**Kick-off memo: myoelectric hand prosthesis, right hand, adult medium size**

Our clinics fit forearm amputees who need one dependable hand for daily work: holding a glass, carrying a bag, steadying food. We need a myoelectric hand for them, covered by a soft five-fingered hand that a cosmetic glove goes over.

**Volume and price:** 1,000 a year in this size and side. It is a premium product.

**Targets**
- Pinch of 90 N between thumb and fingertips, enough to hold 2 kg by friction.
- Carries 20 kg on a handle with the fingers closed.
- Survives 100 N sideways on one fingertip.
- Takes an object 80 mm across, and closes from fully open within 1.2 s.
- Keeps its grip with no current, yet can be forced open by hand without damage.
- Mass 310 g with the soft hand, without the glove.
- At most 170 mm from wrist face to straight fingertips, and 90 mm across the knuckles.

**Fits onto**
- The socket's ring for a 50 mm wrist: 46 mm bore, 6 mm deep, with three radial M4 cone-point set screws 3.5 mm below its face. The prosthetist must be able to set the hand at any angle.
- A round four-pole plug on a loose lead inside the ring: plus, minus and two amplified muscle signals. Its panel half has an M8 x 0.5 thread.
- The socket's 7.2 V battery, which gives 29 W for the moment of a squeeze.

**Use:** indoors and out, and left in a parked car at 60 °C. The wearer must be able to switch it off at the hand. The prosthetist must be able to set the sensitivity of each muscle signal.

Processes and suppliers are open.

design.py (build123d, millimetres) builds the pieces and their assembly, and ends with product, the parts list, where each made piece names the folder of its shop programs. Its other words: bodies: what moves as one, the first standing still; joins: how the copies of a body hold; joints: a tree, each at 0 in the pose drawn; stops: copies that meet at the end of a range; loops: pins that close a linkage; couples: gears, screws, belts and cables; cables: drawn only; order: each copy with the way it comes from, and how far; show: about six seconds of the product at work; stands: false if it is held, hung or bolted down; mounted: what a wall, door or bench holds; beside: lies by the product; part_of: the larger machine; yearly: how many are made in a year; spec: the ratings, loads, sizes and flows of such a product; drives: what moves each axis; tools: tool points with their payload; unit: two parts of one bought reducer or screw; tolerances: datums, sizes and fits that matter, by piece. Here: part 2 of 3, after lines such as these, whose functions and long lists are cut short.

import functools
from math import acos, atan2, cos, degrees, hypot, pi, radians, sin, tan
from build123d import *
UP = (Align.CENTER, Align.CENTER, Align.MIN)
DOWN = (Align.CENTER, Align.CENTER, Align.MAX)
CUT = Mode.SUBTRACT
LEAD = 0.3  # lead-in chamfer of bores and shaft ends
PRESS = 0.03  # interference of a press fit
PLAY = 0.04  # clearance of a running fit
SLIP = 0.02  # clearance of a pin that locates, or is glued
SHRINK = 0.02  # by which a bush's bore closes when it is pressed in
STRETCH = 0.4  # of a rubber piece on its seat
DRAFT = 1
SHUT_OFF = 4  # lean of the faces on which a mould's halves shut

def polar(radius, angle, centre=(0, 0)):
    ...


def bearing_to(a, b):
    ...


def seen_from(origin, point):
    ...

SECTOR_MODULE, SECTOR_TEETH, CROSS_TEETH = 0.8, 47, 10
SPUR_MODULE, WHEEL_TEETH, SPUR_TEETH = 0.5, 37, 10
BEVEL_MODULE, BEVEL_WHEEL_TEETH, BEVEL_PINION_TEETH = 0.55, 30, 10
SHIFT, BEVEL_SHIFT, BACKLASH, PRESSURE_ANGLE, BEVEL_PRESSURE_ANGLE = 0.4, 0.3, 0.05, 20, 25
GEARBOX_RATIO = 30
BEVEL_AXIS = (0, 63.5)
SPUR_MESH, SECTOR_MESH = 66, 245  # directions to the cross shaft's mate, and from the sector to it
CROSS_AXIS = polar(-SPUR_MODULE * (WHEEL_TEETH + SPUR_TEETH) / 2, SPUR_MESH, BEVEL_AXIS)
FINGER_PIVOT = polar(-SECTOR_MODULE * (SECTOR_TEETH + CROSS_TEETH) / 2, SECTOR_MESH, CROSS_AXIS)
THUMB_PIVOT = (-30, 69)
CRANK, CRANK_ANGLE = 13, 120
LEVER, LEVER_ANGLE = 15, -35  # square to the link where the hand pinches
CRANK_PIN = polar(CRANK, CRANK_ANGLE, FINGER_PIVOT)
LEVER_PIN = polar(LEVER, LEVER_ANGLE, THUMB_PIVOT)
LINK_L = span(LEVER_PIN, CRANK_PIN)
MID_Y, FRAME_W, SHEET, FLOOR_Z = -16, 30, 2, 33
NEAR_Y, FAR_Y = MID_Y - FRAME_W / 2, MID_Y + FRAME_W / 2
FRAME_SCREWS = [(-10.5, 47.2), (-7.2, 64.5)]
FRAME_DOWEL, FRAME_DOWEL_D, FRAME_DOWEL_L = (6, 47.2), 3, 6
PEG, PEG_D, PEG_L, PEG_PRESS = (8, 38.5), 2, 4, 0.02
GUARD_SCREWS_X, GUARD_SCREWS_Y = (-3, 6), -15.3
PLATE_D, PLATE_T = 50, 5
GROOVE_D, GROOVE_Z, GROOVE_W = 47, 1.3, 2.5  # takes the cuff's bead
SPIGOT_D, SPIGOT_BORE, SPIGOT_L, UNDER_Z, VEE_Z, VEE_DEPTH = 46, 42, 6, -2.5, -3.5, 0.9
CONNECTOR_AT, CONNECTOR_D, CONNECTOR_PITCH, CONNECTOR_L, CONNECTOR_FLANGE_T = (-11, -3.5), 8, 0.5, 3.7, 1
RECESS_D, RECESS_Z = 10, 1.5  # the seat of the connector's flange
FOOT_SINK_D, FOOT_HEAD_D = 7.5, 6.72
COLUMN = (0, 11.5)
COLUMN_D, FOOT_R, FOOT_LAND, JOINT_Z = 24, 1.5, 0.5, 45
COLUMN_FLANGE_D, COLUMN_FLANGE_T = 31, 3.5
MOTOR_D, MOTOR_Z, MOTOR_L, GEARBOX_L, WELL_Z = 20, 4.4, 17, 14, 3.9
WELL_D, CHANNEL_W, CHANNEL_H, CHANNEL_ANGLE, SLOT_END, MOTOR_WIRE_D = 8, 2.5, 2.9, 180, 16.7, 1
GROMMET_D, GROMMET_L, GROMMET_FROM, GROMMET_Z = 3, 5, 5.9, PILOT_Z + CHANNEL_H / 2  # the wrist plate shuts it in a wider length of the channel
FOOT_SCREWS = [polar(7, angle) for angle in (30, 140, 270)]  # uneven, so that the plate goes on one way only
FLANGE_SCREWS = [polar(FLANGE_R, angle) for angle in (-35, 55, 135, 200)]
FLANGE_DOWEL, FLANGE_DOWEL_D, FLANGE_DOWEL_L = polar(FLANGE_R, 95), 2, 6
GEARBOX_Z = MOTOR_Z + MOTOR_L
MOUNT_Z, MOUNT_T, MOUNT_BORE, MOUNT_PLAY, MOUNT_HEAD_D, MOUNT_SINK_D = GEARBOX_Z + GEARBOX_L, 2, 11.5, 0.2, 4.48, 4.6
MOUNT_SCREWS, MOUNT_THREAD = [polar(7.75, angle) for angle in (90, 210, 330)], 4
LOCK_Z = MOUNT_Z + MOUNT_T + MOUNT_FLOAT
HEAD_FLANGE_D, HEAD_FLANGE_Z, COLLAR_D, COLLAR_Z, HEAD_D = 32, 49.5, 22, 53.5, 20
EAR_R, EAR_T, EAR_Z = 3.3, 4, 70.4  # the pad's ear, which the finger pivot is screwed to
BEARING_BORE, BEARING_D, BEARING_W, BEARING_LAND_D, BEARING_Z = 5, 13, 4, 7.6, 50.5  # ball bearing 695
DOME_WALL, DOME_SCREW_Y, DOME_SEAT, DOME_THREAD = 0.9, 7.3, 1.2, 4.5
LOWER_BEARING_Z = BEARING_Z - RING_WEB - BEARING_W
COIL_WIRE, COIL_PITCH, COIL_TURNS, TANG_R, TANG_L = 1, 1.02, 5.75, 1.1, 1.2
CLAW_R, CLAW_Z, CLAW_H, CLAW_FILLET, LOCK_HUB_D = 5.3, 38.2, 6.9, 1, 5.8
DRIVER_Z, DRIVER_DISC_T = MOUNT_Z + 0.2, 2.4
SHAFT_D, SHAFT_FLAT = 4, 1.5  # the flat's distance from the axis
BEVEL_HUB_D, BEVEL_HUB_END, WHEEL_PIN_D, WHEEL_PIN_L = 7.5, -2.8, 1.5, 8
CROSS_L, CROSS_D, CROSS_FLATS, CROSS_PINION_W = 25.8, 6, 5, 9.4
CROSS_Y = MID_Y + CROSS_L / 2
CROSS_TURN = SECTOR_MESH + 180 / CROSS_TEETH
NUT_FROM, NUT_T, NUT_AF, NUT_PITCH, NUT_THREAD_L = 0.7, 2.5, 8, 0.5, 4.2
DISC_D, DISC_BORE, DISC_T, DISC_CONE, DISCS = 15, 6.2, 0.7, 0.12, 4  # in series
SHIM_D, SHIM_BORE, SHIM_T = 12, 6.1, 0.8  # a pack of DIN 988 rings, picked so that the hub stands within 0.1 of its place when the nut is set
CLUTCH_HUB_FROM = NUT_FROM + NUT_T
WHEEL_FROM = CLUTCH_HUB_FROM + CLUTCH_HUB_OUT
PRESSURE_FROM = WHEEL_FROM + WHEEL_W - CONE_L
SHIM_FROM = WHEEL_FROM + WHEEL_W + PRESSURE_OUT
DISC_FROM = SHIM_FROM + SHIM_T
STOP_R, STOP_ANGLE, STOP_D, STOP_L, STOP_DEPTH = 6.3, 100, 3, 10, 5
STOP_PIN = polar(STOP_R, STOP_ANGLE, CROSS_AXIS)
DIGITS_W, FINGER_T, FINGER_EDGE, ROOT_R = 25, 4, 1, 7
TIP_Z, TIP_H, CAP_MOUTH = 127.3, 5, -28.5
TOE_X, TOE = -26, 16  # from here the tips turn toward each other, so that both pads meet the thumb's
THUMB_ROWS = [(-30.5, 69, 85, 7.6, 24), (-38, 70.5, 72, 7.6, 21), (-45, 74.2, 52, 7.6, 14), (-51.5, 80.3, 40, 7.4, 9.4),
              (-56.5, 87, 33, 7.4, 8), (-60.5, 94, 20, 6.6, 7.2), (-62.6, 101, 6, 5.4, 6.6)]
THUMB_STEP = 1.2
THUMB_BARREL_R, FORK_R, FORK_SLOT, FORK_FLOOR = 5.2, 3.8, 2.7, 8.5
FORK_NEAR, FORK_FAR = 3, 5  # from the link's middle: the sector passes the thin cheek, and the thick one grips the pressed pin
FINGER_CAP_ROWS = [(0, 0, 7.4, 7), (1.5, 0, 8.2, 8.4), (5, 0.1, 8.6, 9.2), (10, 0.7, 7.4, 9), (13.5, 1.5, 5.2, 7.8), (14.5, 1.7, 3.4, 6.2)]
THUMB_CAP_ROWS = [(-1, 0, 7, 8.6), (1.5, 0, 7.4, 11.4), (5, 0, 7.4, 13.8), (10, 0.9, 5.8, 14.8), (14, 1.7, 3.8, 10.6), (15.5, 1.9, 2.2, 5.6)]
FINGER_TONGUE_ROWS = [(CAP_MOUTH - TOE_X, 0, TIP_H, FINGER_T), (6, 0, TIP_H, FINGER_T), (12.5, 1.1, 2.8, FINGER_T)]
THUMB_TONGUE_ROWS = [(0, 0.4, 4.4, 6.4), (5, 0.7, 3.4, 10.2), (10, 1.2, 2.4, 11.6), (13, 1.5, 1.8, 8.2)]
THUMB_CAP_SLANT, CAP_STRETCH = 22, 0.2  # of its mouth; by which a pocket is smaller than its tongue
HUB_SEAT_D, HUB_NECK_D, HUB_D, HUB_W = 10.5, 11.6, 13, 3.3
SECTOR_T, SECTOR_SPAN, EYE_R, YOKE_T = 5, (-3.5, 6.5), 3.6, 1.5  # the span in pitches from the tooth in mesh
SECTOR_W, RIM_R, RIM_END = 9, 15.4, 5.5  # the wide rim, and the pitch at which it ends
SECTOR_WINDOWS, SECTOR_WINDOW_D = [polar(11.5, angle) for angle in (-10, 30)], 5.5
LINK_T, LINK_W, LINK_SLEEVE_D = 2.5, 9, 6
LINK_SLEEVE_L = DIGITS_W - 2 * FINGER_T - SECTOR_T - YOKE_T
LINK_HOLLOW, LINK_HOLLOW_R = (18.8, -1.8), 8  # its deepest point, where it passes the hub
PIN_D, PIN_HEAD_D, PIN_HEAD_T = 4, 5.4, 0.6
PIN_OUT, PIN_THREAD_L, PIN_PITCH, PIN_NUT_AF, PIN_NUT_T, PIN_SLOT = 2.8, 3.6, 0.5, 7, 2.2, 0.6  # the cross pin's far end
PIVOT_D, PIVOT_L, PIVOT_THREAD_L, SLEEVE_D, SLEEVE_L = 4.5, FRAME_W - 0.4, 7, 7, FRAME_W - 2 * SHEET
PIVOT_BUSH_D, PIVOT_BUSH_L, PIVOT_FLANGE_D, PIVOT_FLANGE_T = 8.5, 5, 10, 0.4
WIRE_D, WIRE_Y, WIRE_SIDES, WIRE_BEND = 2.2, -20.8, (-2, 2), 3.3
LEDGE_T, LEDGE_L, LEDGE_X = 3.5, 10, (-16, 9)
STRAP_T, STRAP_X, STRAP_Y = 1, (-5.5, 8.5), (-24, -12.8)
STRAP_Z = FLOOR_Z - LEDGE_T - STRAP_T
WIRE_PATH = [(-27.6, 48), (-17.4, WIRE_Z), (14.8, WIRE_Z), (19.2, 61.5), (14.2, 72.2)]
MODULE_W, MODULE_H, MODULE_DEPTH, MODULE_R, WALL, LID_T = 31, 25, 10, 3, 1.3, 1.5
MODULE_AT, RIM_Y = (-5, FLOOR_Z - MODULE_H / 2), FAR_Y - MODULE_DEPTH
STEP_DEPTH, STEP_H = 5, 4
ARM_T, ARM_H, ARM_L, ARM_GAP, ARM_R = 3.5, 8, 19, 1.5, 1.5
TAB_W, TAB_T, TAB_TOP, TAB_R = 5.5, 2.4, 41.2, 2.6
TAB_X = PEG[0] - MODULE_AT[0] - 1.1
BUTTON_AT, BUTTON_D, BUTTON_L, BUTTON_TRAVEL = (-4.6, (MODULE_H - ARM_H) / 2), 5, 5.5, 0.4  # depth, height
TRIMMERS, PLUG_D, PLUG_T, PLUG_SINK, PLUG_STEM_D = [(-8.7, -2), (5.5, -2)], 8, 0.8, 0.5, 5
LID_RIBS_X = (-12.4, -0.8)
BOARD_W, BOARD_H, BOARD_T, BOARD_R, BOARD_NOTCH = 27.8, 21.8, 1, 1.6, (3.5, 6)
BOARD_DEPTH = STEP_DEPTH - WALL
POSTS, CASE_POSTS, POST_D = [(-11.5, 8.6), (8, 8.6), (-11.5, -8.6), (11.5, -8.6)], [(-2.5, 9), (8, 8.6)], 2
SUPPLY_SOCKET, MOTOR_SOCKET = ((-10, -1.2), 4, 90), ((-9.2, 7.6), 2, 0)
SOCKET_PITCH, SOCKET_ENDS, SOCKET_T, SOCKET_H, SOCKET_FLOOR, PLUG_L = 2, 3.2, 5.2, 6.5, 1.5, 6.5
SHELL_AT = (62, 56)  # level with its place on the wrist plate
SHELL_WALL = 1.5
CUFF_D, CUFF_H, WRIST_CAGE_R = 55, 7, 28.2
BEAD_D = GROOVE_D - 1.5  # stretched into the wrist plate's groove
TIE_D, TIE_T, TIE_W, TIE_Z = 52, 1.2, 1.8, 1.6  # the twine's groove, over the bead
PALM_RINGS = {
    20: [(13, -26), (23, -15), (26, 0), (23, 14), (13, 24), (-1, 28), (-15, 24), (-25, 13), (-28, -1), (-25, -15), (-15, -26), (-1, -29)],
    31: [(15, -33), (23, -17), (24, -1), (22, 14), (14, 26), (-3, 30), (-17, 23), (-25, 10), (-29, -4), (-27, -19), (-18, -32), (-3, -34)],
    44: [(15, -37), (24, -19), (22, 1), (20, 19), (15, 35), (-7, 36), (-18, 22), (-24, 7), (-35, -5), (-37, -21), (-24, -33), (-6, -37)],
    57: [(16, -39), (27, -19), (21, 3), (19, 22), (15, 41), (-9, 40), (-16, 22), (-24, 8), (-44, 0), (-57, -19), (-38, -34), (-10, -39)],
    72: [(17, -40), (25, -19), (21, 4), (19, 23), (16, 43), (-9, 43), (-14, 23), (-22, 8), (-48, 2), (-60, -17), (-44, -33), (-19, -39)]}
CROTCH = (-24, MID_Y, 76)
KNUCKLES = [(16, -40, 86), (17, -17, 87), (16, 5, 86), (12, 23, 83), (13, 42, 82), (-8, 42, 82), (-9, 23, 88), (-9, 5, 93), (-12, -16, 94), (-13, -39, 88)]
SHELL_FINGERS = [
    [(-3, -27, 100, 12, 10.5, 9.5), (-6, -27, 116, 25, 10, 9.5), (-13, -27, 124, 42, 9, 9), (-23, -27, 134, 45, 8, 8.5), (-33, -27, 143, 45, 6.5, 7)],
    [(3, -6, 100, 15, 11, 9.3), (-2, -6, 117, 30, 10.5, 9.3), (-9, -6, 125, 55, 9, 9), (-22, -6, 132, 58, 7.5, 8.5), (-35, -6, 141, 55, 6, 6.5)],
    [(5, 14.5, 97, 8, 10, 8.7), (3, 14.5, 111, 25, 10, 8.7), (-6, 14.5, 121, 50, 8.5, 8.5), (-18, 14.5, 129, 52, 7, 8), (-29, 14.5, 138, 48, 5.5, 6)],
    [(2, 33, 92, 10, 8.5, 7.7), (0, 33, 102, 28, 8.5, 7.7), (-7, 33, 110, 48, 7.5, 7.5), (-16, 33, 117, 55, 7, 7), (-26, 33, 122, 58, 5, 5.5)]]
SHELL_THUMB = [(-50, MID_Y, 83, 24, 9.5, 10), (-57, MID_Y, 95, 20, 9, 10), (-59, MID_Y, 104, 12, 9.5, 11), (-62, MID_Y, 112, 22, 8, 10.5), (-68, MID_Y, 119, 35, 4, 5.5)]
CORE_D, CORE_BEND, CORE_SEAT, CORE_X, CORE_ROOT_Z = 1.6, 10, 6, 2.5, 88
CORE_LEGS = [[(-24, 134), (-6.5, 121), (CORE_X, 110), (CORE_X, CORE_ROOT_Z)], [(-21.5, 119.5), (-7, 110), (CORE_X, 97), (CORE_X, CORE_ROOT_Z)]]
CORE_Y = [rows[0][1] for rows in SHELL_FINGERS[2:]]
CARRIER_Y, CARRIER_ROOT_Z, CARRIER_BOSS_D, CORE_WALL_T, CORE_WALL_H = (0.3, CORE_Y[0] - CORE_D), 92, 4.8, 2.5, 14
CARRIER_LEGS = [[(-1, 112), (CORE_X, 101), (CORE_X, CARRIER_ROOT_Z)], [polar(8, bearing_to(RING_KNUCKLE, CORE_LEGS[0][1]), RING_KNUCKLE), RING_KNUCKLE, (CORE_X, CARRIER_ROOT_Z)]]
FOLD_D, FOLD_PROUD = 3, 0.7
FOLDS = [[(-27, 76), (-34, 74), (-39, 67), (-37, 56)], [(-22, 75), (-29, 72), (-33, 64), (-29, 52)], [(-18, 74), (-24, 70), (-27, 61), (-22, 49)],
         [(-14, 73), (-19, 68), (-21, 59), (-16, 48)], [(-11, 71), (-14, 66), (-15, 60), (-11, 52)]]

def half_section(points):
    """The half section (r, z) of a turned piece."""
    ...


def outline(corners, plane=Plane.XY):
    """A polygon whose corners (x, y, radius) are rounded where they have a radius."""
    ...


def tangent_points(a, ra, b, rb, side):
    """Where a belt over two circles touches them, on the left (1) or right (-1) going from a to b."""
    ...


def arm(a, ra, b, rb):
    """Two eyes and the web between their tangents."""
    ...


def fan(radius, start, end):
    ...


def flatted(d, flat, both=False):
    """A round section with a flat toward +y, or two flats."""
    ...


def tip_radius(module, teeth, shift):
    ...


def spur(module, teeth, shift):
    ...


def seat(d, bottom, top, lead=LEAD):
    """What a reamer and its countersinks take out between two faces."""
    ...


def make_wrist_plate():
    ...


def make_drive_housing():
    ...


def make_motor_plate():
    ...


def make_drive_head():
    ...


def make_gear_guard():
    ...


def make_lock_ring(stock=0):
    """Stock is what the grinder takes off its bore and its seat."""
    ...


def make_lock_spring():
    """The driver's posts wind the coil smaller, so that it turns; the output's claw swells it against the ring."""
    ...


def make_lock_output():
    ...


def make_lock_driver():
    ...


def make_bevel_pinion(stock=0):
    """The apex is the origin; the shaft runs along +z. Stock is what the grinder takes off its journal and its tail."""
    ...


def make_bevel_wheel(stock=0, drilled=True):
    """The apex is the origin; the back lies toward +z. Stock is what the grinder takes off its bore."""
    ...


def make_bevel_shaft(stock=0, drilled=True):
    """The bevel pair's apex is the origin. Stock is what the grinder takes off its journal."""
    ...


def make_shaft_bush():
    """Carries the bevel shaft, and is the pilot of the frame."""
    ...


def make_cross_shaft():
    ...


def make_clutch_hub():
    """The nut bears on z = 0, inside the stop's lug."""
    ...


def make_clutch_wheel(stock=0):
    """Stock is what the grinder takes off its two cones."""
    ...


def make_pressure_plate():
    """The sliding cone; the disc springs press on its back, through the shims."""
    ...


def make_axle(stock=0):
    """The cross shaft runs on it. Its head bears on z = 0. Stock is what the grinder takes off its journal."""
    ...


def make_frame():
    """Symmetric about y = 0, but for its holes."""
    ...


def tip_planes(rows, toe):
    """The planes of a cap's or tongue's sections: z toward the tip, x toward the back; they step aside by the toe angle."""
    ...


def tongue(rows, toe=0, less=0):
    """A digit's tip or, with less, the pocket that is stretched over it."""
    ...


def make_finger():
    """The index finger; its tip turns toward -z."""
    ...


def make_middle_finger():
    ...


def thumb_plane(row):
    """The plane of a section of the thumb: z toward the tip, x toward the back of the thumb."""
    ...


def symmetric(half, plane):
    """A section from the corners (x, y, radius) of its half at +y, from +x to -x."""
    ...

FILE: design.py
def thumb_section(row):
    """A wide back, and the rib that stands on it."""
    d, w = row[3] / 2, row[4] / 2
    return symmetric([(d, w, 1.2), (0.25 * d, w), (0.25 * d - THUMB_STEP, w - THUMB_STEP, 2.1), (-d, w - THUMB_STEP, 1)], thumb_plane(row))


def make_thumb():
    pin = polar(LEVER, LEVER_ANGLE)
    with BuildPart() as part:
        loft([thumb_section(row) for row in THUMB_ROWS])
        add(thumb_plane(THUMB_ROWS[-1]) * tongue(THUMB_TONGUE_ROWS))
        Cylinder(THUMB_BARREL_R, DIGITS_W)
        with BuildPart():  # the fork of the link
            extrude(Plane.XY.offset(-FORK_FAR) * arm((0, 0), THUMB_BARREL_R - 0.4, pin, FORK_R), FORK_FAR + FORK_NEAR, dir=(0, 0, 1))
            with Locations(Location(polar(FORK_FLOOR, LEVER_ANGLE), LEVER_ANGLE)):
                Box(2 * LEVER, 2 * LEVER, FORK_SLOT, align=(Align.MIN, Align.CENTER, Align.CENTER), mode=CUT)
        add(seat(PIVOT_BUSH_D, -DIGITS_W / 2, DIGITS_W / 2, lead=0.2), mode=CUT)
        with Locations(pin):
            add(seat(PIN_D - PEG_PRESS, -FORK_FAR, FORK_NEAR), mode=CUT)
    return part.part


def make_finger_cap():
    """Its blunt nose lies flat on the thumb's pad."""
    with BuildPart() as part:
        for plane, (_, _, depth, width) in zip(tip_planes(FINGER_CAP_ROWS, TOE), FINGER_CAP_ROWS):
            with BuildSketch(plane):
                RectangleRounded(depth, width, 0.42 * min(depth, width))
        loft()
        add(tongue(FINGER_TONGUE_ROWS, TOE, CAP_STRETCH), mode=CUT)
    return part.part


def make_middle_finger_cap():
    with BuildPart() as part:
        mirror(make_finger_cap(), Plane.XZ)
    return part.part


def make_thumb_cap():
    """A round back, and a flat pad as wide as both fingertips. Its mouth closes behind the tongue's shoulders."""
    start, _, mouth, _ = THUMB_CAP_ROWS[0]
    with BuildPart() as part:
        loft([symmetric([(d / 2, w / 2, 0.5 * min(d, w * 0.9)), (-d / 2, w / 2, 0.26 * d)], plane)
              for plane, (_, _, d, w) in zip(tip_planes(THUMB_CAP_ROWS, 0), THUMB_CAP_ROWS)])
        split(bisect_by=Plane((mouth / 2, 0, start + 0.1), z_dir=(sin(radians(THUMB_CAP_SLANT)), 0, cos(radians(THUMB_CAP_SLANT)))))
        add(tongue(THUMB_TONGUE_ROWS, less=CAP_STRETCH), mode=CUT)
        with BuildSketch():  # over the thumb's neck
            RectangleRounded(*THUMB_ROWS[-1][3:], 1.2)
        extrude(amount=start, mode=CUT)
    return part.part


SECTOR_CRANK = polar(CRANK, CRANK_ANGLE - SECTOR_MESH)
SECTOR_SEATS = [((0, 0), HUB_SEAT_D), (SECTOR_CRANK, PIN_D + SLIP)]


def sector_blank():
    """The sector before its teeth are cut; +x points at the cross shaft."""
    start, end = (pitches * 360 / SECTOR_TEETH for pitches in SECTOR_SPAN)
    tip = tip_radius(SECTOR_MODULE, SECTOR_TEETH, -SHIFT)
    with BuildSketch() as sketch:
        with BuildLine():
            a, b = polar(tip, start), polar(tip, end)
            (c, d), (e, f) = tangent_points((0, 0), ROOT_R, SECTOR_CRANK, EYE_R, -1), tangent_points((0, 0), ROOT_R, SECTOR_CRANK, EYE_R, 1)
            ThreePointArc(a, polar(tip, 0), b)
            Polyline(b, polar(tip - 3, end), polar(ROOT_R, end + 50))
            ThreePointArc(polar(ROOT_R, end + 50), polar(ROOT_R, end + 60), c)
            Line(c, d)
            ThreePointArc(d, polar(CRANK + EYE_R, CRANK_ANGLE - SECTOR_MESH), f)
            Polyline(f, e, polar(tip - 3, start), a)
        make_face()
    return sketch.sketch


def sector_rim():
    """Where the teeth are at full width, beside the index finger's root."""
    with BuildSketch() as sketch:
        add(fan(2 * RIM_R, *(pitches * 360 / SECTOR_TEETH for pitches in (SECTOR_SPAN[0] - 2, RIM_END))))
        Circle(RIM_R, mode=CUT)
        add(sector_blank(), mode=Mode.INTERSECT)
    return sketch.sketch


def make_sector():
    with BuildPart() as part:
        extrude(sector_blank(), SECTOR_T)
        extrude(sector_rim(), SECTOR_W)
        extrude(spur(SECTOR_MODULE, SECTOR_TEETH, -SHIFT), SECTOR_W, mode=Mode.INTERSECT)
        for at, d in SECTOR_SEATS:
            with Locations(at):
                add(seat(d, 0, SECTOR_T), mode=CUT)
        with Locations(*SECTOR_WINDOWS):
            Hole(SECTOR_WINDOW_D / 2)
    return part.part


def make_yoke():
    with BuildPart() as part:
        extrude(arm((0, 0), ROOT_R, (CRANK, 0), EYE_R), YOKE_T)
        add(seat(HUB_SEAT_D, 0, YOKE_T), mode=CUT)
        with Locations((CRANK, 0)):
            add(seat(PIN_D + SLIP, 0, YOKE_T), mode=CUT)
    return part.part


LINK_EYES = [((0, 0), PIN_D + PRESS), ((LINK_L, 0), LINK_SLEEVE_D)]


def make_link():
    with BuildPart() as part:
        with BuildSketch():
            with Locations((LINK_L / 2, 0)):
                SlotCenterToCenter(LINK_L, LINK_W)
            with Locations(polar(LINK_HOLLOW_R, -90, LINK_HOLLOW)):
                Circle(LINK_HOLLOW_R, mode=CUT)
        extrude(amount=LINK_T)
        for at, d in LINK_EYES:
            with Locations(at):
                add(seat(d, 0, LINK_T), mode=CUT)
    return part.part


def spacer(outer, bore, length, stock):
    """A hard sleeve that something runs on, with wide flat ends. Stock is what the grinder takes off it, inside and out."""
    r, b, lead = (outer - PLAY) / 2 + stock, bore / 2 - stock, 0.15 + stock
    with BuildPart() as part:
        revolve(half_section([(b + lead, 0), (r - lead, 0), (r, lead), (r, length - lead), (r - lead, length), (b + lead, length), (b, length - lead), (b, lead)]), Axis.Z)
    return part.part


def make_link_sleeve(stock=0):
    return spacer(LINK_SLEEVE_D, PIN_D + SLIP, LINK_SLEEVE_L, stock)


def make_pivot_sleeve(stock=0):
    return spacer(SLEEVE_D, PIVOT_D, SLEEVE_L, stock)


def make_finger_hub():
    """z = 0 is the middle finger's end. The link passes its neck."""
    fit, neck, r, b = (HUB_SEAT_D + PRESS) / 2, HUB_NECK_D / 2, HUB_D / 2, PIVOT_BUSH_D / 2
    far, near = FINGER_T + YOKE_T, DIGITS_W - FINGER_T - SECTOR_T
    with BuildPart() as part:
        revolve(half_section([(b + LEAD, 0), (fit - LEAD, 0), (fit, LEAD), (fit, far), (r, far), (r, far + HUB_W - LEAD), (r - LEAD, far + HUB_W), (neck, far + HUB_W),
                              (neck, near), (fit, near), (fit, DIGITS_W - LEAD), (fit - LEAD, DIGITS_W), (b + LEAD, DIGITS_W), (b, DIGITS_W - LEAD), (b, LEAD)]), Axis.Z)
    return part.part


def make_pivot_bush():
    r, b, flange = (PIVOT_BUSH_D + PRESS) / 2, (SLEEVE_D + SHRINK) / 2, PIVOT_FLANGE_D / 2
    with BuildPart() as part:
        revolve(half_section([(b + 0.2, -PIVOT_BUSH_L), (r - LEAD, -PIVOT_BUSH_L), (r, LEAD - PIVOT_BUSH_L), (r, 0), (flange, 0), (flange, PIVOT_FLANGE_T),
                              (b + 0.2, PIVOT_FLANGE_T), (b, PIVOT_FLANGE_T - 0.2), (b, 0.2 - PIVOT_BUSH_L)]), Axis.Z)
    return part.part


def make_pivot_pin():
    r, half = (PIVOT_D - SLIP) / 2, PIVOT_L / 2
    with BuildPart() as part:
        revolve(half_section([(0, -half), (r - 0.2, -half), (r, 0.2 - half), (r, half - 0.2), (r - 0.2, half), (0, half)]), Axis.Z)
        with Locations(Location((0, 0, half)), Location((0, 0, -half), (180, 0, 0))):
            Cylinder(1.5, PIVOT_THREAD_L, align=DOWN, mode=CUT)
        Hole(1.25)
    return part.part


def make_cross_pin():
    """Clocks fingers, sector and yoke as they are pressed on the hub; its nut then draws them together, while a blade holds its slot."""
    r, head, end = PIN_D / 2, PIN_HEAD_D / 2, -DIGITS_W - PIN_OUT
    with BuildPart() as part:
        revolve(half_section([(0, end), (r - LEAD, end), (r, end + LEAD), (r, 0), (head, 0), (head, PIN_HEAD_T - LEAD), (head - LEAD, PIN_HEAD_T), (0, PIN_HEAD_T)]), Axis.Z)
        with Locations((0, 0, end)):
            Box(PIN_HEAD_D, PIN_SLOT, PIN_SLOT, align=UP, mode=CUT)
    return part.part


def hairpin(d, legs, sides, bend):
    """A wire whose two legs, given from their free ends as (x, z), lie at two y and meet in a half turn."""
    strands = [[Vector(x, y, z) for x, z in leg] for leg, y in zip(legs, sides)]
    nose = (strands[0][-1] + strands[1][-1]) / 2 + (strands[0][-1] - strands[0][-2]).normalized() * (sides[1] - sides[0]) / 2
    with BuildPart() as part:
        with BuildLine() as path:
            for strand in strands:
                FilletPolyline(*strand, radius=bend)
            ThreePointArc(strands[0][-1], nose, strands[1][-1])
        with BuildSketch(Plane(strands[0][0], z_dir=strands[0][1] - strands[0][0])):
            Circle(d / 2)
        sweep(path=path.wire())
    return part.part


def make_wire_guard():
    """Keeps the soft shell out of the gears."""
    return hairpin(WIRE_D, [WIRE_PATH] * 2, WIRE_SIDES, WIRE_BEND)


def make_guard_plate():
    with BuildPart() as part:
        with BuildSketch():
            with Locations((STRAP_X[0], STRAP_Y[0])):
                RectangleRounded(STRAP_X[1] - STRAP_X[0], STRAP_Y[1] - STRAP_Y[0], 1.5, align=(Align.MIN, Align.MIN))
        extrude(amount=STRAP_T)
        with Locations(*[(x, GUARD_SCREWS_Y) for x in GUARD_SCREWS_X]):
            Hole(1.1)
    return part.part


# ---------------------------------------------------------------- control module: z = 0 is the case's rim

def socket_length(poles):
    return SOCKET_PITCH * poles + SOCKET_ENDS


def socket_window():
    with BuildSketch() as sketch:
        for at, poles, turn in (SUPPLY_SOCKET, MOTOR_SOCKET):
            with Locations(at):
                RectangleRounded(socket_length(poles) + 0.7, SOCKET_T + 0.7, 0.4, rotation=turn)
    return sketch.sketch


def tab_way():
    """The way of the core that forms the tab, which widens toward the rim"""
    top = TAB_TOP - MODULE_AT[1] + 0.5
    with BuildPart() as part:
        for rise in (0, MODULE_DEPTH):
            flare, foot = rise * tan(radians(SHUT_OFF)), MODULE_H / 2 - 0.2 - rise * tan(radians(DRAFT / 2))
            with BuildSketch(Plane.XY.offset(rise - MODULE_DEPTH)):
                with Locations((TAB_X - flare, foot)):
                    Rectangle(TAB_W + 2 * flare, top + flare - foot, align=(Align.MIN, Align.MIN))
        loft(ruled=True)
    return part.part


def make_module_case(drilled=True):
    w, h, back = MODULE_W / 2, MODULE_H / 2, Plane.XY.offset(-MODULE_DEPTH)
    peg = seen_from(MODULE_AT, PEG)
    tab_foot, tab_top = h - ARM_H + 0.3, TAB_TOP - MODULE_AT[1]
    with BuildPart() as part:
        with BuildSketch():
            RectangleRounded(MODULE_W, MODULE_H, MODULE_R)
        extrude(amount=-MODULE_DEPTH, taper=DRAFT)
        with BuildSketch(Plane.XY.offset(-STEP_DEPTH)):
            with Locations((0, -h)):
                Rectangle(2 * MODULE_W, 2 * STEP_H)
        extrude(amount=-MODULE_DEPTH, taper=-DRAFT, mode=CUT)
        with BuildSketch():  # the button's seat, and the arm that reaches round the column
            with Locations((w + ARM_T, BUTTON_AT[1])):
                Rectangle(ARM_T + MODULE_R + 1, ARM_H, align=(Align.MAX, Align.CENTER))
        extrude(amount=-MODULE_DEPTH, taper=DRAFT)
        add(tab_way(), mode=CUT)
        with BuildPart():
            with BuildSketch(back):
                with Locations((w + (ARM_T + ARM_GAP) / 2 - 0.2, BUTTON_AT[1])):
                    RectangleRounded(ARM_T - ARM_GAP, ARM_H - 0.4, 0.6)
            extrude(amount=MODULE_DEPTH - ARM_L, taper=DRAFT)
            with BuildSketch(Plane.YZ):  # its round corners
                with Locations((BUTTON_AT[1], -ARM_L)):
                    RectangleRounded(ARM_H - 0.3, ARM_L, ARM_R, align=(Align.CENTER, Align.MIN))
            extrude(amount=MODULE_W, mode=Mode.INTERSECT)
        with BuildSketch(back):  # the tab, whose open slot slides onto the peg in the frame's cheek
            add(outline([(TAB_X, tab_foot, 1.2), (TAB_X + TAB_W, tab_foot, 1.2), (TAB_X + TAB_W, tab_top, TAB_R), (TAB_X, tab_top, 1.2)]))
            with Locations((peg[0] - PEG_D, peg[1])):
                SlotCenterToCenter(2 * PEG_D, PEG_D + 0.4, mode=CUT)
        extrude(amount=-TAB_T, taper=DRAFT)
        with BuildPart(mode=CUT):
            with BuildSketch():
                RectangleRounded(MODULE_W - 2 * WALL, MODULE_H - 2 * WALL, MODULE_R - WALL)
            extrude(amount=WALL - MODULE_DEPTH, taper=DRAFT)
            with BuildSketch(Plane.XY.offset(-BOARD_DEPTH)):
                with Locations((0, -h)):
                    Rectangle(2 * MODULE_W, 2 * (STEP_H + WALL))
                with Locations(*CASE_POSTS):
                    Circle(POST_D / 2)
            extrude(amount=-MODULE_DEPTH, taper=-DRAFT, mode=CUT)
        extrude(back * socket_window(), WALL, mode=CUT)
        if drilled:
            with Locations(Location((w + ARM_T, BUTTON_AT[1], BUTTON_AT[0]), (0, 90, 0))):
                Cylinder(BUTTON_D / 2, ARM_T + WALL + 1, align=DOWN, mode=CUT)
    return part.part


def make_module_lid(drilled=True):
    h, face = MODULE_H / 2, Plane.XY.offset(LID_T)
    with BuildPart() as part:
        with BuildSketch():
            RectangleRounded(MODULE_W, MODULE_H, MODULE_R)
        extrude(amount=LID_T)
        fillet(part.edges().group_by(Axis.Z)[-1], 1)
        with BuildSketch():  # the ledge that is screwed under the frame with the wire guard
            with Locations((LEDGE_X[0] - MODULE_AT[0], h)):
                RectangleRounded(LEDGE_X[1] - LEDGE_X[0], LEDGE_T, 0.6, align=(Align.MIN, Align.MAX))
        extrude(amount=LID_T + LEDGE_L, taper=DRAFT / 2)
        with BuildSketch(face):
            with Locations(*[(x, h - LEDGE_T + 0.5) for x in LID_RIBS_X]):
                Rectangle(0.9, 7.5, align=(Align.CENTER, Align.MAX))
        extrude(amount=0.15)
        with BuildSketch():  # the lip that is welded into the case
            RectangleRounded(MODULE_W - 2 * WALL - 0.06, MODULE_H - 2 * WALL - 0.06, MODULE_R - WALL)
            RectangleRounded(MODULE_W - 2 * WALL - 2, MODULE_H - 2 * WALL - 2, 0.7, mode=CUT)
        extrude(amount=-1)
        with Locations(*POSTS):
            Cylinder(POST_D / 2, BOARD_DEPTH - BOARD_T, align=DOWN)
        with Locations(*[(x, y, LID_T) for x, y in TRIMMERS]):
            CounterBoreHole(PLUG_STEM_D / 2, PLUG_D / 2 + 0.1, PLUG_SINK, LID_T)
        if drilled:
            with Locations(*[Location((x - MODULE_AT[0], h, RIM_Y - GUARD_SCREWS_Y), (-90, 0, 0)) for x in GUARD_SCREWS_X]):
                Cylinder(1.1, LEDGE_T, align=DOWN, mode=CUT)
    return part.part


def make_trimmer_plug():
    """Closes the hole over a gain trimmer; its barb catches behind the lid, and it is prised out to set the gain."""
    r, stem, behind = PLUG_D / 2, PLUG_STEM_D / 2 + 0.1, PLUG_SINK - LID_T
    barb, end = PLUG_STEM_D / 2 + STRETCH, behind - 0.5
    with BuildPart() as part:
        revolve(half_section([(0, end), (stem - 0.2, end), (barb, behind - 0.1), (barb, behind), (stem, behind), (stem, 0), (r, 0),
                              (r, PLUG_T - 0.2), (r - LEAD, PLUG_T), (0, PLUG_T)]), Axis.Z)
    return part.part


def board_corners():
    w, h, (nw, nh) = BOARD_W / 2, BOARD_H / 2, BOARD_NOTCH
    return [(-w, -h, BOARD_R), (w, -h, BOARD_R), (w, h - nh, 0.5), (w - nw, h - nh, 1), (w - nw, h, 0.5), (-w, h, BOARD_R)]


def make_board():
    with BuildPart() as part:
        extrude(outline(board_corners()), BOARD_T)
    return part.part


# ---------------------------------------------------------------- inner hand

def digit_ring(row, angles, swell):
    """Control points round a section of a digit; swell makes up for what smoothing takes off."""
    x, y, z, lean, depth, width = row
    back = Vector(cos(radians(lean)), 0, sin(radians(lean)))
    return [Vector(x, y, z) + (back * depth * cos(radians(a)) + Vector(0, width * sin(radians(a)), 0)) * swell for a in angles]


def hand_cage():
    """Control points and four-sided faces: the wrist branches into thumb and knuckles, and these into four fingers."""
    points, quads = [], []

    def ring(new):
        points.extend(map(Vector, new))
        return list(range(len(points) - len(new), len(points)))

    def tube(rings):
        quads.extend((a[k - 1], a[k], b[k], b[k - 1]) for a, b in zip(rings, rings[1:]) for k in range(len(a)))
        return rings[-1]

    wrist = [ring([(*polar(WRIST_CAGE_R, 30 * k - 60), z) for k in range(12)]) for z in (1, 10)]
    top = tube(wrist + [ring([(x, y, z) for x, y in row]) for z, row in PALM_RINGS.items()])
    crotch = ring([CROTCH])
    knuckles = tube([top[:8] + crotch + top[11:], ring(KNUCKLES)])
    for k, rows in enumerate(SHELL_FINGERS):
        root = [knuckles[i] for i in (k, k + 1, 8 - k, 9 - k)]
        quads.append(tuple(tube([root] + [ring(digit_ring(row, (-45, 45, 135, 225), 1.52)) for row in rows])))
    tip = tube([top[11:] + crotch + top[7:11]] + [ring(digit_ring(row, range(-60, 300, 60), 1.2)) for row in SHELL_THUMB])
    quads += [tuple(tip[1:5]), (tip[4], tip[5], tip[0], tip[1])]
    return dict(enumerate(points)), [[[a, b], [d, c]] for a, b, c, d in quads]


def cells(grids):
    return [(g[i][j], g[i][j + 1], g[i + 1][j + 1], g[i + 1][j]) for g in grids for i in range(len(g) - 1) for j in range(len(g) - 1)]


def mean(vectors):
    vectors = list(vectors)
    return sum(vectors, Vector()) / len(vectors)


def subdivided(points, grids):
    """One Catmull-Clark step; each face of the cage keeps its own grid of points. The open cuff stays a smooth curve."""
    centres, faces_at, ends_at = {frozenset(q): mean(points[v] for v in q) for q in cells(grids)}, {}, {}
    for quad in cells(grids):
        for a, b in zip(quad, quad[1:] + quad[:1]):
            for key in (a, frozenset((a, b))):
                faces_at.setdefault(key, []).append(centres[frozenset(quad)])
            ends_at.setdefault(a, set()).add(b)
            ends_at.setdefault(b, set()).add(a)
    new = dict(centres)
    for a, ends in ends_at.items():
        rim, n = [b for b in ends if len(faces_at[frozenset((a, b))]) == 1], len(ends)
        inner = (mean(faces_at[a]) + mean(points[b] for b in ends) + points[a] * (n - 2)) / n
        new[frozenset((a,))] = (points[a] * 3 + mean(points[b] for b in rim)) / 4 if rim else inner
        for b in ends:
            new[frozenset((a, b))] = mean([points[a], points[b], *([] if b in rim else faces_at[frozenset((a, b))])])
    number = {key: k for k, key in enumerate(new)}
    finer = lambda g: [[number[frozenset(g[r][c] for r in (i // 2, (i + 1) // 2) for c in (j // 2, (j + 1) // 2))] for j in range(2 * len(g) - 1)] for i in range(2 * len(g) - 1)]
    return {number[key]: p for key, p in new.items()}, [finer(g) for g in grids]


def quartic(p):
    """The Bezier poles of the curve through five evenly timed points."""
    weights = ((12, 0, 0, 0, 0), (-13, 48, -36, 16, -3), (26 / 3, -128 / 3, 80, -128 / 3, 26 / 3), (-3, 16, -36, 48, -13), (0, 0, 0, 0, 12))
    return [sum((v * (w / 12) for v, w in zip(p, row)), Vector()) for row in weights]

@functools.cache
def hand_form(inset):
    """The solid inside the smoothed cage, inset by a wall."""
    points, grids = hand_cage()
    for _ in range(3):
        points, grids = subdivided(points, grids)
    normals, floor = {}, min(p.Z for p in points.values())
    for a, b, c, d in cells(grids):
        normal = (points[c] - points[a]).cross(points[d] - points[b]).normalized()
        for v in (a, b, c, d):
            normals[v] = normals.get(v, Vector()) + normal

    def place(v):
        p = points[v] - normals[v].normalized() * inset
        return Vector(p.X, p.Y, floor) if points[v].Z < floor + 1e-6 else p

    faces = []
    for grid in grids:
        rows = [quartic([place(v) for v in row[::2]]) for row in grid[::2]]
        faces.append(Face.make_bezier_surface([quartic(column) for column in zip(*rows)]))
    rim = [edge for face in faces[:12] for edge in face.edges() if edge.center().Z < floor + 1e-6]
    return Solid(Shell([*faces, Face(Wire(rim))])).fix()


def fold_path(fold):
    """A fold lies on the index side of the web, and sinks into it at both ends."""
    spots = [min(hand_form(0).find_intersection_points(Axis((x, -60, z), (0, 1, 0))), key=lambda hit: hit[0].Y) for x, z in fold]
    sunk = [FOLD_D / 2 + 0.2, *[FOLD_D / 2 - FOLD_PROUD] * (len(fold) - 2), FOLD_D / 2 + 0.2]
    return Edge.make_spline([point - normal * depth for (point, normal), depth in zip(spots, sunk)])


@functools.cache
def hand_outside():
    with BuildPart() as part:
        add(hand_form(0))
        revolve(half_section([(0, 0), (CUFF_D / 2, 0), (CUFF_D / 2, CUFF_H - 0.6), (CUFF_D / 2 - 1.2, CUFF_H), (0, CUFF_H)]), Axis.Z)
        with Locations((0, 0, TIE_Z)):
            add(make_ring(2 * CUFF_D, TIE_D, TIE_W), mode=CUT)
        for path in map(fold_path, FOLDS):
            with BuildSketch(Plane(path @ 0, z_dir=path % 0)):
                Circle(FOLD_D / 2)
            sweep(path=path)
    return part.part


def core_wall(sides, root):
    """The wall under a web. A wire's half turn is pushed up through the slit into its seat."""
    middle, radius = sum(sides) / 2, (sides[1] - sides[0]) / 2
    with BuildPart() as part:
        with Locations((CORE_X, middle, root - radius - CORE_WALL_T)):
            Box(PLATE_D, CORE_WALL_T, CORE_WALL_H, align=UP)
            Box(CORE_D / 2, CORE_WALL_T, CORE_WALL_T, align=UP, mode=CUT)
        with BuildSketch(Plane.XY.offset(root)):
            with Locations((CORE_X, sides[0])):
                Circle((CORE_D + PLAY) / 2)
        revolve(axis=Axis((CORE_X, middle, root), (1, 0, 0)), revolution_arc=180, mode=CUT)
    return part.part


@functools.cache
def hand_inside():
    """The room for the mechanism, with the bead that is tied into the wrist plate's groove"""
    bead, rim, socket = BEAD_D / 2, PLATE_D / 2 - 0.2, (CORE_D + PLAY) / 2
    end = lambda leg, y: Plane((leg[0][0], y, leg[0][1]), z_dir=(leg[0][0] - leg[1][0], 0, leg[0][1] - leg[1][1])).offset(-CORE_SEAT)
    with BuildPart() as part:
        add(hand_form(SHELL_WALL))
        split(bisect_by=Plane.XY.offset(GROOVE_Z + GROOVE_W))
        revolve(half_section([(0, 0), (rim, 0), (rim, GROOVE_Z), (bead, GROOVE_Z), (bead, GROOVE_Z + GROOVE_W), (0, GROOVE_Z + GROOVE_W)]), Axis.Z)
        with Locations(*map(end, CORE_LEGS, CORE_Y)):  # solid tips, with a socket for the wire
            Cylinder(8, 3 * CORE_SEAT, align=UP, mode=CUT)
            Cylinder(socket, CORE_SEAT, align=UP)
        with Locations(end(CARRIER_LEGS[0], CARRIER_Y[0])):
            Cylinder(CARRIER_BOSS_D / 2, CORE_SEAT + SHELL_WALL, align=UP, mode=CUT)
            Cylinder(socket, CORE_SEAT, align=UP)
        for sides, root in ((CARRIER_Y, CARRIER_ROOT_Z), (CORE_Y, CORE_ROOT_Z)):
            add(core_wall(sides, root), mode=CUT)
    return part.part


def make_finger_core():
    return hairpin(CORE_D, CORE_LEGS, CORE_Y, CORE_BEND)


def make_carrier_wire():
    return hairpin(CORE_D, CARRIER_LEGS, CARRIER_Y, CORE_BEND)


def make_inner_hand():
    with BuildPart() as part:
        add(hand_outside())
        add(hand_inside(), mode=CUT)
    return part.part


# ---------------------------------------------------------------- bought parts

def make_screw(d, length, head, rim, crown, socket):
    """A button head (hexagon socket across flats) or, with socket 0, a pan head with a cross recess."""
    with BuildPart() as part:
        with BuildSketch(Plane.XZ):
            with BuildLine():
                Polyline((head / 2, rim), (head / 2, 0), (d / 2, 0), (d / 2, 0.12 * d - length), (0.38 * d, -length), (0, -length), (0, crown), (0.26 * head, crown))
                RadiusArc((0.26 * head, crown), (head / 2, rim), 0.6 * head)
            make_face()
        revolve(axis=Axis.Z)
        with BuildSketch(Plane.XY.offset(crown)):
            if socket:
                RegularPolygon(socket / 2, 6, major_radius=False)
            else:
                Rectangle(0.5 * head, 0.5)
                Rectangle(0.5, 0.5 * head)
        extrude(amount=-0.65 * crown, mode=CUT)
    return part.part


def make_sunk_screw(d, length, head, socket):
    """A countersunk screw with a hexagon socket."""
    with BuildPart() as part:
        revolve(half_section([(0, -length), (0.4 * d, -length), (d / 2, 0.1 * d - length), (d / 2, (d - head) / 2), (head / 2, 0), (0, 0)]), Axis.Z)
        with BuildSketch():
            RegularPolygon(socket / 2, 6, major_radius=False)
        extrude(amount=-0.6 * socket, mode=CUT)
    return part.part


def make_module_screw():
    """With its captive spring washer, which bears on z = 0."""
    with BuildPart() as part:
        with Locations((0, 0, 0.8)):
            add(make_screw(2, 8, 4, 0.7, 1.6, 0))
        Cylinder(2.2, 0.8, align=UP)
    return part.part


def make_ring(outer, bore, length):
    with BuildPart() as part:
        Cylinder(outer / 2, length, align=UP)
        Hole(bore / 2)
    return part.part


def make_dowel(d, length):
    r, lead = d / 2, d / 10
    with BuildPart() as part:
        revolve(half_section([(0, 0), (r - lead, 0), (r, lead), (r, length - lead), (r - lead, length), (0, length)]), Axis.Z)
    return part.part


def make_spring_pin(d, length):
    """A coiled pin; it is drawn a little over its hole, against which it springs."""
    with BuildPart() as part:
        add(make_dowel(d + PRESS, length))
        Hole(d / 4)
    return part.part


def make_nut(d, flats, height):
    with BuildPart() as part:
        with BuildSketch():
            RegularPolygon(flats / 2, 6, major_radius=False)
            Circle(d / 2, mode=CUT)
        extrude(amount=height)
    return part.part


def make_disc_spring():
    """Drawn as it is pressed, 0.28 under its free height of 1.1."""
    under = [(DISC_BORE / 2, 0), (DISC_BORE / 2 + 1, 0), (DISC_D / 2 - 1, DISC_CONE), (DISC_D / 2, DISC_CONE)]
    with BuildPart() as part:
        revolve(half_section(under + [(r, z + DISC_T) for r, z in under[::-1]]), Axis.Z)
    return part.part


def make_motor():
    r = (MOTOR_D - PLAY) / 2
    with BuildPart() as part:
        revolve(half_section([(0, 0), (r - LEAD, 0), (r, LEAD), (r, MOTOR_L), (5, MOTOR_L), (5, MOTOR_L + 1.5), (1.02, MOTOR_L + 1.5), (1.02, MOTOR_L - 1.5),
                              (r - 1.2, MOTOR_L - 1.5), (r - 1.2, 2.5), (1.02, 2.5), (1.02, 0.8), (0, 0.8)]), Axis.Z)
        with Locations((-1.5, -0.6), (-1.5, 0.6)):  # solder tags
            Box(1.5, 0.4, 2.5, align=DOWN)
    return part.part


def make_motor_rotor():
    with BuildPart() as part:
        revolve(half_section([(0, 0.9), (1, 0.9), (1, 2.6), (8.3, 2.6), (8.3, MOTOR_L - 1.6), (1, MOTOR_L - 1.6), (1, MOTOR_L + 4.5), (0, MOTOR_L + 4.5)]), Axis.Z)
    return part.part


def make_gearbox():
    r, face = (MOTOR_D - PLAY) / 2, GEARBOX_L - MOUNT_THREAD - 0.5
    with BuildPart() as part:
        revolve(half_section([(5, 0), (r, 0), (r, GEARBOX_L), (2.52, GEARBOX_L), (2.52, face), (r - 1.5, face), (r - 1.5, 1.5), (5, 1.5)]), Axis.Z)
        with Locations(*[(x, y, GEARBOX_L) for x, y in MOUNT_SCREWS]):
            Cylinder(1, MOUNT_THREAD, align=DOWN, mode=CUT)
    return part.part


def make_gearbox_sun():
    with BuildPart() as part:
        revolve(half_section([(1, 1.7), (2.2, 1.7), (2.2, 5), (0, 5), (0, 4.5), (1, 4.5)]), Axis.Z)
    return part.part


def make_gearbox_output():
    shoulder, carrier = DRIVER_Z - GEARBOX_Z, GEARBOX_L - MOUNT_THREAD - 0.7
    with BuildPart() as part:
        revolve(half_section([(0, 5.2), (2.5, 5.2), (2.5, 1.7), (8, 1.7), (8, carrier), (2.5, carrier), (2.5, shoulder), (0, shoulder)]), Axis.Z)
        extrude(Plane.XY.offset(shoulder) * flatted(SHAFT_D, SHAFT_FLAT), DRIVER_DISC_T)
    return part.part


def make_wrist_connector():
    """Its flange bears on z = 0, and its contacts face down."""
    r, flange = CONNECTOR_D / 2, RECESS_D / 2 - 0.2
    with BuildPart() as part:
        revolve(half_section([(0, -CONNECTOR_L), (r - LEAD, -CONNECTOR_L), (r, LEAD - CONNECTOR_L), (r, 0), (flange, 0), (flange, CONNECTOR_FLANGE_T), (0, CONNECTOR_FLANGE_T)]), Axis.Z)
        with PolarLocations(1.8, 4):
            Cylinder(0.5, CONNECTOR_L, align=DOWN, mode=CUT)
        with Locations((0, 0, CONNECTOR_FLANGE_T)):
            with PolarLocations(r - 0.3, 2):  # for a pin spanner
                Cylinder(0.6, 0.8, align=DOWN, mode=CUT)
    return part.part


def make_grommet():
    return make_ring(GROMMET_D + STRETCH / 2, 2 * MOTOR_WIRE_D, GROMMET_L)


def make_socket(poles):
    with BuildPart() as part:
        Box(socket_length(poles), SOCKET_T, SOCKET_H, align=DOWN)
        with Locations((0, 0, -SOCKET_FLOOR)):
            Box(socket_length(poles) - 1.6, SOCKET_T - 1.4, SOCKET_H, align=DOWN, mode=CUT)
    return part.part


def make_plug(poles):
    with BuildPart() as part:
        with Locations((0, 0, -SOCKET_FLOOR)):
            Box(socket_length(poles) - 1.58, SOCKET_T - 1.38, PLUG_L, align=DOWN)
        with Locations((0, 0, -SOCKET_FLOOR - PLUG_L)):
            Box(socket_length(poles) - 1, SOCKET_T - 0.8, 1, align=UP)
    return part.part


def make_button_body():
    with BuildPart() as part:
        revolve(half_section([(0, -BUTTON_L), (BUTTON_D / 2 - 0.05, -BUTTON_L), (BUTTON_D / 2 - 0.05, 0), (3.75, 0), (3.75, 0.5), (3.3, 0.9), (2.05, 0.9), (2.05, -1), (0, -1)]), Axis.Z)
    return part.part


def make_button_cap():
    with BuildPart() as part:
        revolve(half_section([(0, BUTTON_TRAVEL - 1), (2, BUTTON_TRAVEL - 1), (2, 1.2), (1.4, 1.5), (0, 1.5)]), Axis.Z)
    return part.part


# ---------------------------------------------------------------- places

STAND = Pos(0, 0, SPIGOT_L)


def across(at, y, turn=0):
    """On an axis across the palm, the piece's z toward the index side."""
    return STAND * Pos(at[0], y, at[1]) * Rot(90, 0, 0) * Rot(0, 0, turn)


def upright(z, turn=0, at=(0, 0)):
    """On the drive column's axis, or at a place beside it."""
    return STAND * Pos(COLUMN[0] + at[0], COLUMN[1] + at[1], z) * Rot(0, 0, turn)


def point(at, y=MID_Y):
    return [at[0], y, SPIGOT_L + at[1]]


FLIP = Rot(180, 0, 0)
SPUR_TURN = SPUR_MESH + 180 / SPUR_TEETH
PINION_TURN = 270 + 180 / BEVEL_PINION_TEETH + (SPUR_TURN - 270) * BEVEL_WHEEL_TEETH / BEVEL_PINION_TEETH
DIGITS_NEAR, DIGITS_FAR = MID_Y - DIGITS_W / 2, MID_Y + DIGITS_W / 2
FINGERS_Y = (DIGITS_NEAR + FINGER_T / 2, DIGITS_FAR - FINGER_T / 2)
MODULE = across(MODULE_AT, RIM_Y)
BOARD = MODULE * Pos(0, 0, -BOARD_DEPTH)
SHELL = STAND * Pos(*SHELL_AT)
BUTTON = MODULE * Pos(MODULE_W / 2 + ARM_T - 0.02, BUTTON_AT[1], BUTTON_AT[0]) * Rot(0, 90, 0)


def on_board(socket):
    at, _, turn = socket
    return BOARD * Location((*at, 0), turn)


def disc_places():
    """From the shims to the pinion, with an inner edge on both: each faces the other way from the last."""
    starts = [(DISC_FROM + k * (DISC_T + DISC_CONE), k % 2 == 0) for k in range(DISCS)]
    return [across(CROSS_AXIS, CROSS_Y - z) if forward else across(CROSS_AXIS, CROSS_Y - z - DISC_T - DISC_CONE) * FLIP for z, forward in starts]


if __name__ == "__main__":
    pivot_bush, pivot_pin, pivot_sleeve = make_pivot_bush(), make_pivot_pin(), make_pivot_sleeve()
    trimmer_plug, disc_spring, module_screw = make_trimmer_plug(), make_disc_spring(), make_module_screw()
    pivot_screw, flange_screw, frame_screw = make_screw(3, 6, 5.7, 0.3, 1.65, 2), make_screw(2.5, 8, 4.7, 0.25, 1.4, 1.5), make_screw(2.5, 6, 4.7, 0.25, 1.4, 1.5)
    foot_screw, gearbox_screw = make_sunk_screw(3, 6, FOOT_HEAD_D, 2), make_sunk_screw(2, 5, MOUNT_HEAD_D, 1.3)
    outer_ring, inner_ring = make_ring(BEARING_D, BEARING_LAND_D + 0.1, BEARING_W), make_ring(BEARING_LAND_D, BEARING_BORE, BEARING_W)
    pivots, fingertip = (FINGER_PIVOT, THUMB_PIVOT), STAND * Pos(CAP_MOUTH, 0, TIP_Z) * Rot(0, -90, 0)
    assembly = Compound(children=[
        STAND * make_wrist_plate(),  # Wrist plate-1
        STAND * Pos(*CONNECTOR_AT, RECESS_Z) * make_wrist_connector(),  # Wrist connector-1
        upright(0) * make_drive_housing(),  # Drive housing-1
        *[upright(UNDER_Z + (FOOT_SINK_D - FOOT_HEAD_D) / 2, at=at) * FLIP * foot_screw for at in FOOT_SCREWS],  # Foot screw
        upright(GROMMET_Z, CHANNEL_ANGLE) * Pos(GROMMET_FROM, 0) * Rot(0, 90, 0) * make_grommet(),  # Grommet-1
        upright(JOINT_Z - COLUMN_FLANGE_T, at=FLANGE_DOWEL) * make_dowel(FLANGE_DOWEL_D, FLANGE_DOWEL_L),  # Flange dowel-1
        upright(MOTOR_Z, CHANNEL_ANGLE - 180) * make_motor(),  # Motor-1
        upright(MOTOR_Z) * make_motor_rotor(),  # Motor rotor-1
        upright(GEARBOX_Z) * make_gearbox(),  # Gearbox-1
        upright(GEARBOX_Z) * make_gearbox_sun(),  # Gearbox sun-1
        upright(GEARBOX_Z, PINION_TURN) * make_gearbox_output(),  # Gearbox output-1
        upright(MOUNT_Z) * make_motor_plate(),  # Motor plate-1
        *[upright(MOUNT_Z + MOUNT_T - (MOUNT_SINK_D - MOUNT_HEAD_D) / 2, at=at) * gearbox_screw for at in MOUNT_SCREWS],  # Gearbox screw
        upright(DRIVER_Z, PINION_TURN) * make_lock_driver(),  # Lock driver-1
        upright(CLAW_Z + COIL_WIRE / 2, PINION_TURN) * make_lock_spring(),  # Lock spring-1
        upright(CLAW_Z, PINION_TURN) * make_lock_output(),  # Lock output-1
        upright(LOCK_Z) * make_lock_ring(),  # Lock ring-1
        upright(0) * make_drive_head(),  # Drive head-1
        *[upright(HEAD_FLANGE_Z, at=at) * flange_screw for at in FLANGE_SCREWS],  # Flange screw
        *[upright(z) * outer_ring for z in (BEARING_Z, LOWER_BEARING_Z)],  # Bearing outer ring
        *[upright(z) * inner_ring for z in (BEARING_Z, LOWER_BEARING_Z)],  # Bearing inner ring
        upright(BEVEL_AXIS[1], PINION_TURN) * FLIP * make_bevel_pinion(),  # Bevel pinion-1
        across(BEVEL_AXIS, COLUMN[1], SPUR_TURN) * make_bevel_wheel(),  # Bevel wheel-1
        across(BEVEL_AXIS, COLUMN[1], SPUR_TURN) * make_bevel_shaft(),  # Bevel shaft-1
        across(BEVEL_AXIS, COLUMN[1], SPUR_TURN) * Rot(0, 90, 0) * Pos(0, 0, -WHEEL_PIN_L / 2) * make_spring_pin(WHEEL_PIN_D, WHEEL_PIN_L),  # Wheel pin-1
        across(BEVEL_AXIS, FAR_Y) * make_shaft_bush(),  # Shaft bush-1
        upright(BEVEL_AXIS[1]) * make_gear_guard(),  # Gear guard-1
        upright(BEVEL_AXIS[1] + DOME_SEAT, at=(0, DOME_SCREW_Y)) * make_screw(2, 5, 4, 0.7, 1.6, 0),  # Guard screw-1
        STAND * Pos(0, MID_Y, 0) * make_frame(),  # Frame-1
        across(PEG, FAR_Y - SHEET + PEG_L - 0.2) * make_dowel(PEG_D, PEG_L),  # Peg-1
        across(FRAME_DOWEL, FAR_Y - SHEET + FRAME_DOWEL_L) * make_dowel(FRAME_DOWEL_D, FRAME_DOWEL_L),  # Frame dowel-1
        across(STOP_PIN, FAR_Y + STOP_DEPTH) * make_dowel(STOP_D, STOP_L),  # Stop pin-1
        *[across(at, FAR_Y - SHEET) * frame_screw for at in FRAME_SCREWS],  # Frame screw
        across(CROSS_AXIS, NEAR_Y) * make_axle(),  # Axle-1
        across(CROSS_AXIS, CROSS_Y, CROSS_TURN) * make_cross_shaft(),  # Cross shaft-1
        across(CROSS_AXIS, CROSS_Y - CLUTCH_HUB_FROM, CROSS_TURN) * make_clutch_hub(),  # Clutch hub-1
        across(CROSS_AXIS, CROSS_Y - WHEEL_FROM, SPUR_MESH) * make_clutch_wheel(),  # Clutch wheel-1
        across(CROSS_AXIS, CROSS_Y - PRESSURE_FROM, CROSS_TURN) * make_pressure_plate(),  # Pressure plate-1
        across(CROSS_AXIS, CROSS_Y - SHIM_FROM) * make_ring(SHIM_D, SHIM_BORE, SHIM_T),  # Clutch shim-1
        *[place * disc_spring for place in disc_places()[::-1]],  # Disc spring
        across(CROSS_AXIS, CROSS_Y - NUT_FROM, CROSS_TURN) * make_nut(CROSS_D, NUT_AF, NUT_T),  # Clutch nut-1
        across(FINGER_PIVOT, DIGITS_FAR) * make_finger_hub(),  # Finger hub-1
        across(FINGER_PIVOT, DIGITS_NEAR + FINGER_T + SECTOR_T, SECTOR_MESH) * make_sector(),  # Sector-1
        across(FINGER_PIVOT, DIGITS_FAR - FINGER_T, CRANK_ANGLE) * make_yoke(),  # Yoke-1
        across(FINGER_PIVOT, FINGERS_Y[0]) * make_finger(),  # Finger-1
        across(FINGER_PIVOT, FINGERS_Y[1]) * make_middle_finger(),  # Middle finger-1
        Pos(0, FINGERS_Y[0]) * fingertip * make_finger_cap(),  # Finger cap-1
        Pos(0, FINGERS_Y[1]) * fingertip * make_middle_finger_cap(),  # Middle finger cap-1
        across(CRANK_PIN, DIGITS_NEAR) * make_cross_pin(),  # Cross pin-1
        across(CRANK_PIN, DIGITS_FAR + PIN_NUT_T) * make_nut(PIN_D, PIN_NUT_AF, PIN_NUT_T),  # Cross pin nut-1
        across(CRANK_PIN, DIGITS_FAR - FINGER_T - YOKE_T) * make_link_sleeve(),  # Link sleeve-1
        across(LEVER_PIN, MID_Y + LINK_T / 2, bearing_to(LEVER_PIN, CRANK_PIN)) * make_link(),  # Link-1
        across(THUMB_PIVOT, MID_Y) * make_thumb(),  # Thumb-1
        across(THUMB_PIVOT, MID_Y) * thumb_plane(THUMB_ROWS[-1]).location * make_thumb_cap(),  # Thumb cap-1
        across(LEVER_PIN, MID_Y + FORK_FAR) * make_dowel(PIN_D, FORK_FAR + FORK_NEAR),  # Link pin-1
        *[place * pivot_bush for at in pivots for place in (across(at, DIGITS_NEAR), across(at, DIGITS_FAR) * FLIP)],  # Pivot bush
        *[across(at, FAR_Y - SHEET) * pivot_sleeve for at in pivots],  # Pivot sleeve
        *[across(at, MID_Y) * pivot_pin for at in pivots],  # Pivot pin
        *[place * pivot_screw for place in (across(FINGER_PIVOT, NEAR_Y), across(THUMB_PIVOT, NEAR_Y), across(THUMB_PIVOT, FAR_Y) * FLIP)],  # Pivot screw
        across(FINGER_PIVOT, FAR_Y + EAR_T) * FLIP * make_screw(3, 10, 5.7, 0.3, 1.65, 2),  # Ear screw-1
        MODULE * make_module_case(),  # Module case-1
        MODULE * make_module_lid(),  # Module lid-1
        *[MODULE * Pos(x, y, LID_T - PLUG_SINK) * trimmer_plug for x, y in TRIMMERS],  # Trimmer plug
        BOARD * make_board(),  # Board-1
        on_board(SUPPLY_SOCKET) * make_socket(SUPPLY_SOCKET[1]),  # Supply socket-1
        on_board(SUPPLY_SOCKET) * make_plug(SUPPLY_SOCKET[1]),  # Supply plug-1
        on_board(MOTOR_SOCKET) * make_socket(MOTOR_SOCKET[1]),  # Motor socket-1
        on_board(MOTOR_SOCKET) * make_plug(MOTOR_SOCKET[1]),  # Motor plug-1
        BUTTON * make_button_body(),  # Button body-1
        BUTTON * make_button_cap(),  # Button cap-1
        STAND * Pos(0, WIRE_Y, 0) * make_wire_guard(),  # Wire guard-1
        STAND * Pos(0, 0, STRAP_Z) * make_guard_plate(),  # Guard plate-1
        *[STAND * Pos(x, GUARD_SCREWS_Y, STRAP_Z) * FLIP * module_screw for x in GUARD_SCREWS_X],  # Module screw
        SHELL * make_inner_hand(),  # Inner hand-1
        SHELL * make_finger_core(),  # Finger core-1
        SHELL * make_carrier_wire(),  # Carrier wire-1
        SHELL * Pos(0, 0, TIE_Z) * make_ring(TIE_D + 2 * TIE_T, TIE_D, TIE_W),  # Cuff tie-1
    ])

GOLD, STEEL, DARK, BLACK, GREY = "#c8963c anodised aluminium", "stainless steel", "blackened steel", "black plastic", "#aaa6a2 plastic"
GEAR_STEEL, GUARD_PAINT = "case-hardening steel 16MnCr5", "#3c3034 paint"
MOTOR = "coreless DC servo motor 20 x 17, 7.2 V, 17,000 rpm, 4 mN m/A, 1.1 ohm"
GEARBOX = f"planetary gearbox 20 x 14, two stages, {GEARBOX_RATIO}:1, 0.5 N m peak, output in ball bearings"
PUSH_BUTTON = "sealed miniature push button switch, 5 mm, 24 V 50 mA"
ACROSS, UPWARD, NEAR, FAR, DOWNWARD = [0, 1, 0], [0, 0, 1], [0, -1, 0], [0, 1, 0], [0, 0, -1]
FINGERS, FINGER_CAPS = ["Finger-1", "Middle finger-1"], ["Finger cap-1", "Middle finger cap-1"]


def made(folder, material, finish, **more):
    return {"folder": folder, "material": material, "finish": finish, **more}


def thread(male, d, pitch, start, end, at=(0, 0)):
    return [{"male": male, "d": d, "pitch": pitch, "from": [*at, start], "to": [*at, end]}]


def copies(name, count):
    return [f"{name}-{k + 1}" for k in range(count)]


def put(names, way=None, travel=30, **more):
    step = {"put": [names] if isinstance(names, str) else names, **more}
    return {**step, "from": way, "travel": travel} if way else step


def on_module(at, depth):
    return point((MODULE_AT[0] + at[0], MODULE_AT[1] + at[1]), RIM_Y + depth)


def on_column(x, y, z):
    return point((COLUMN[0] + x, z), COLUMN[1] + y)
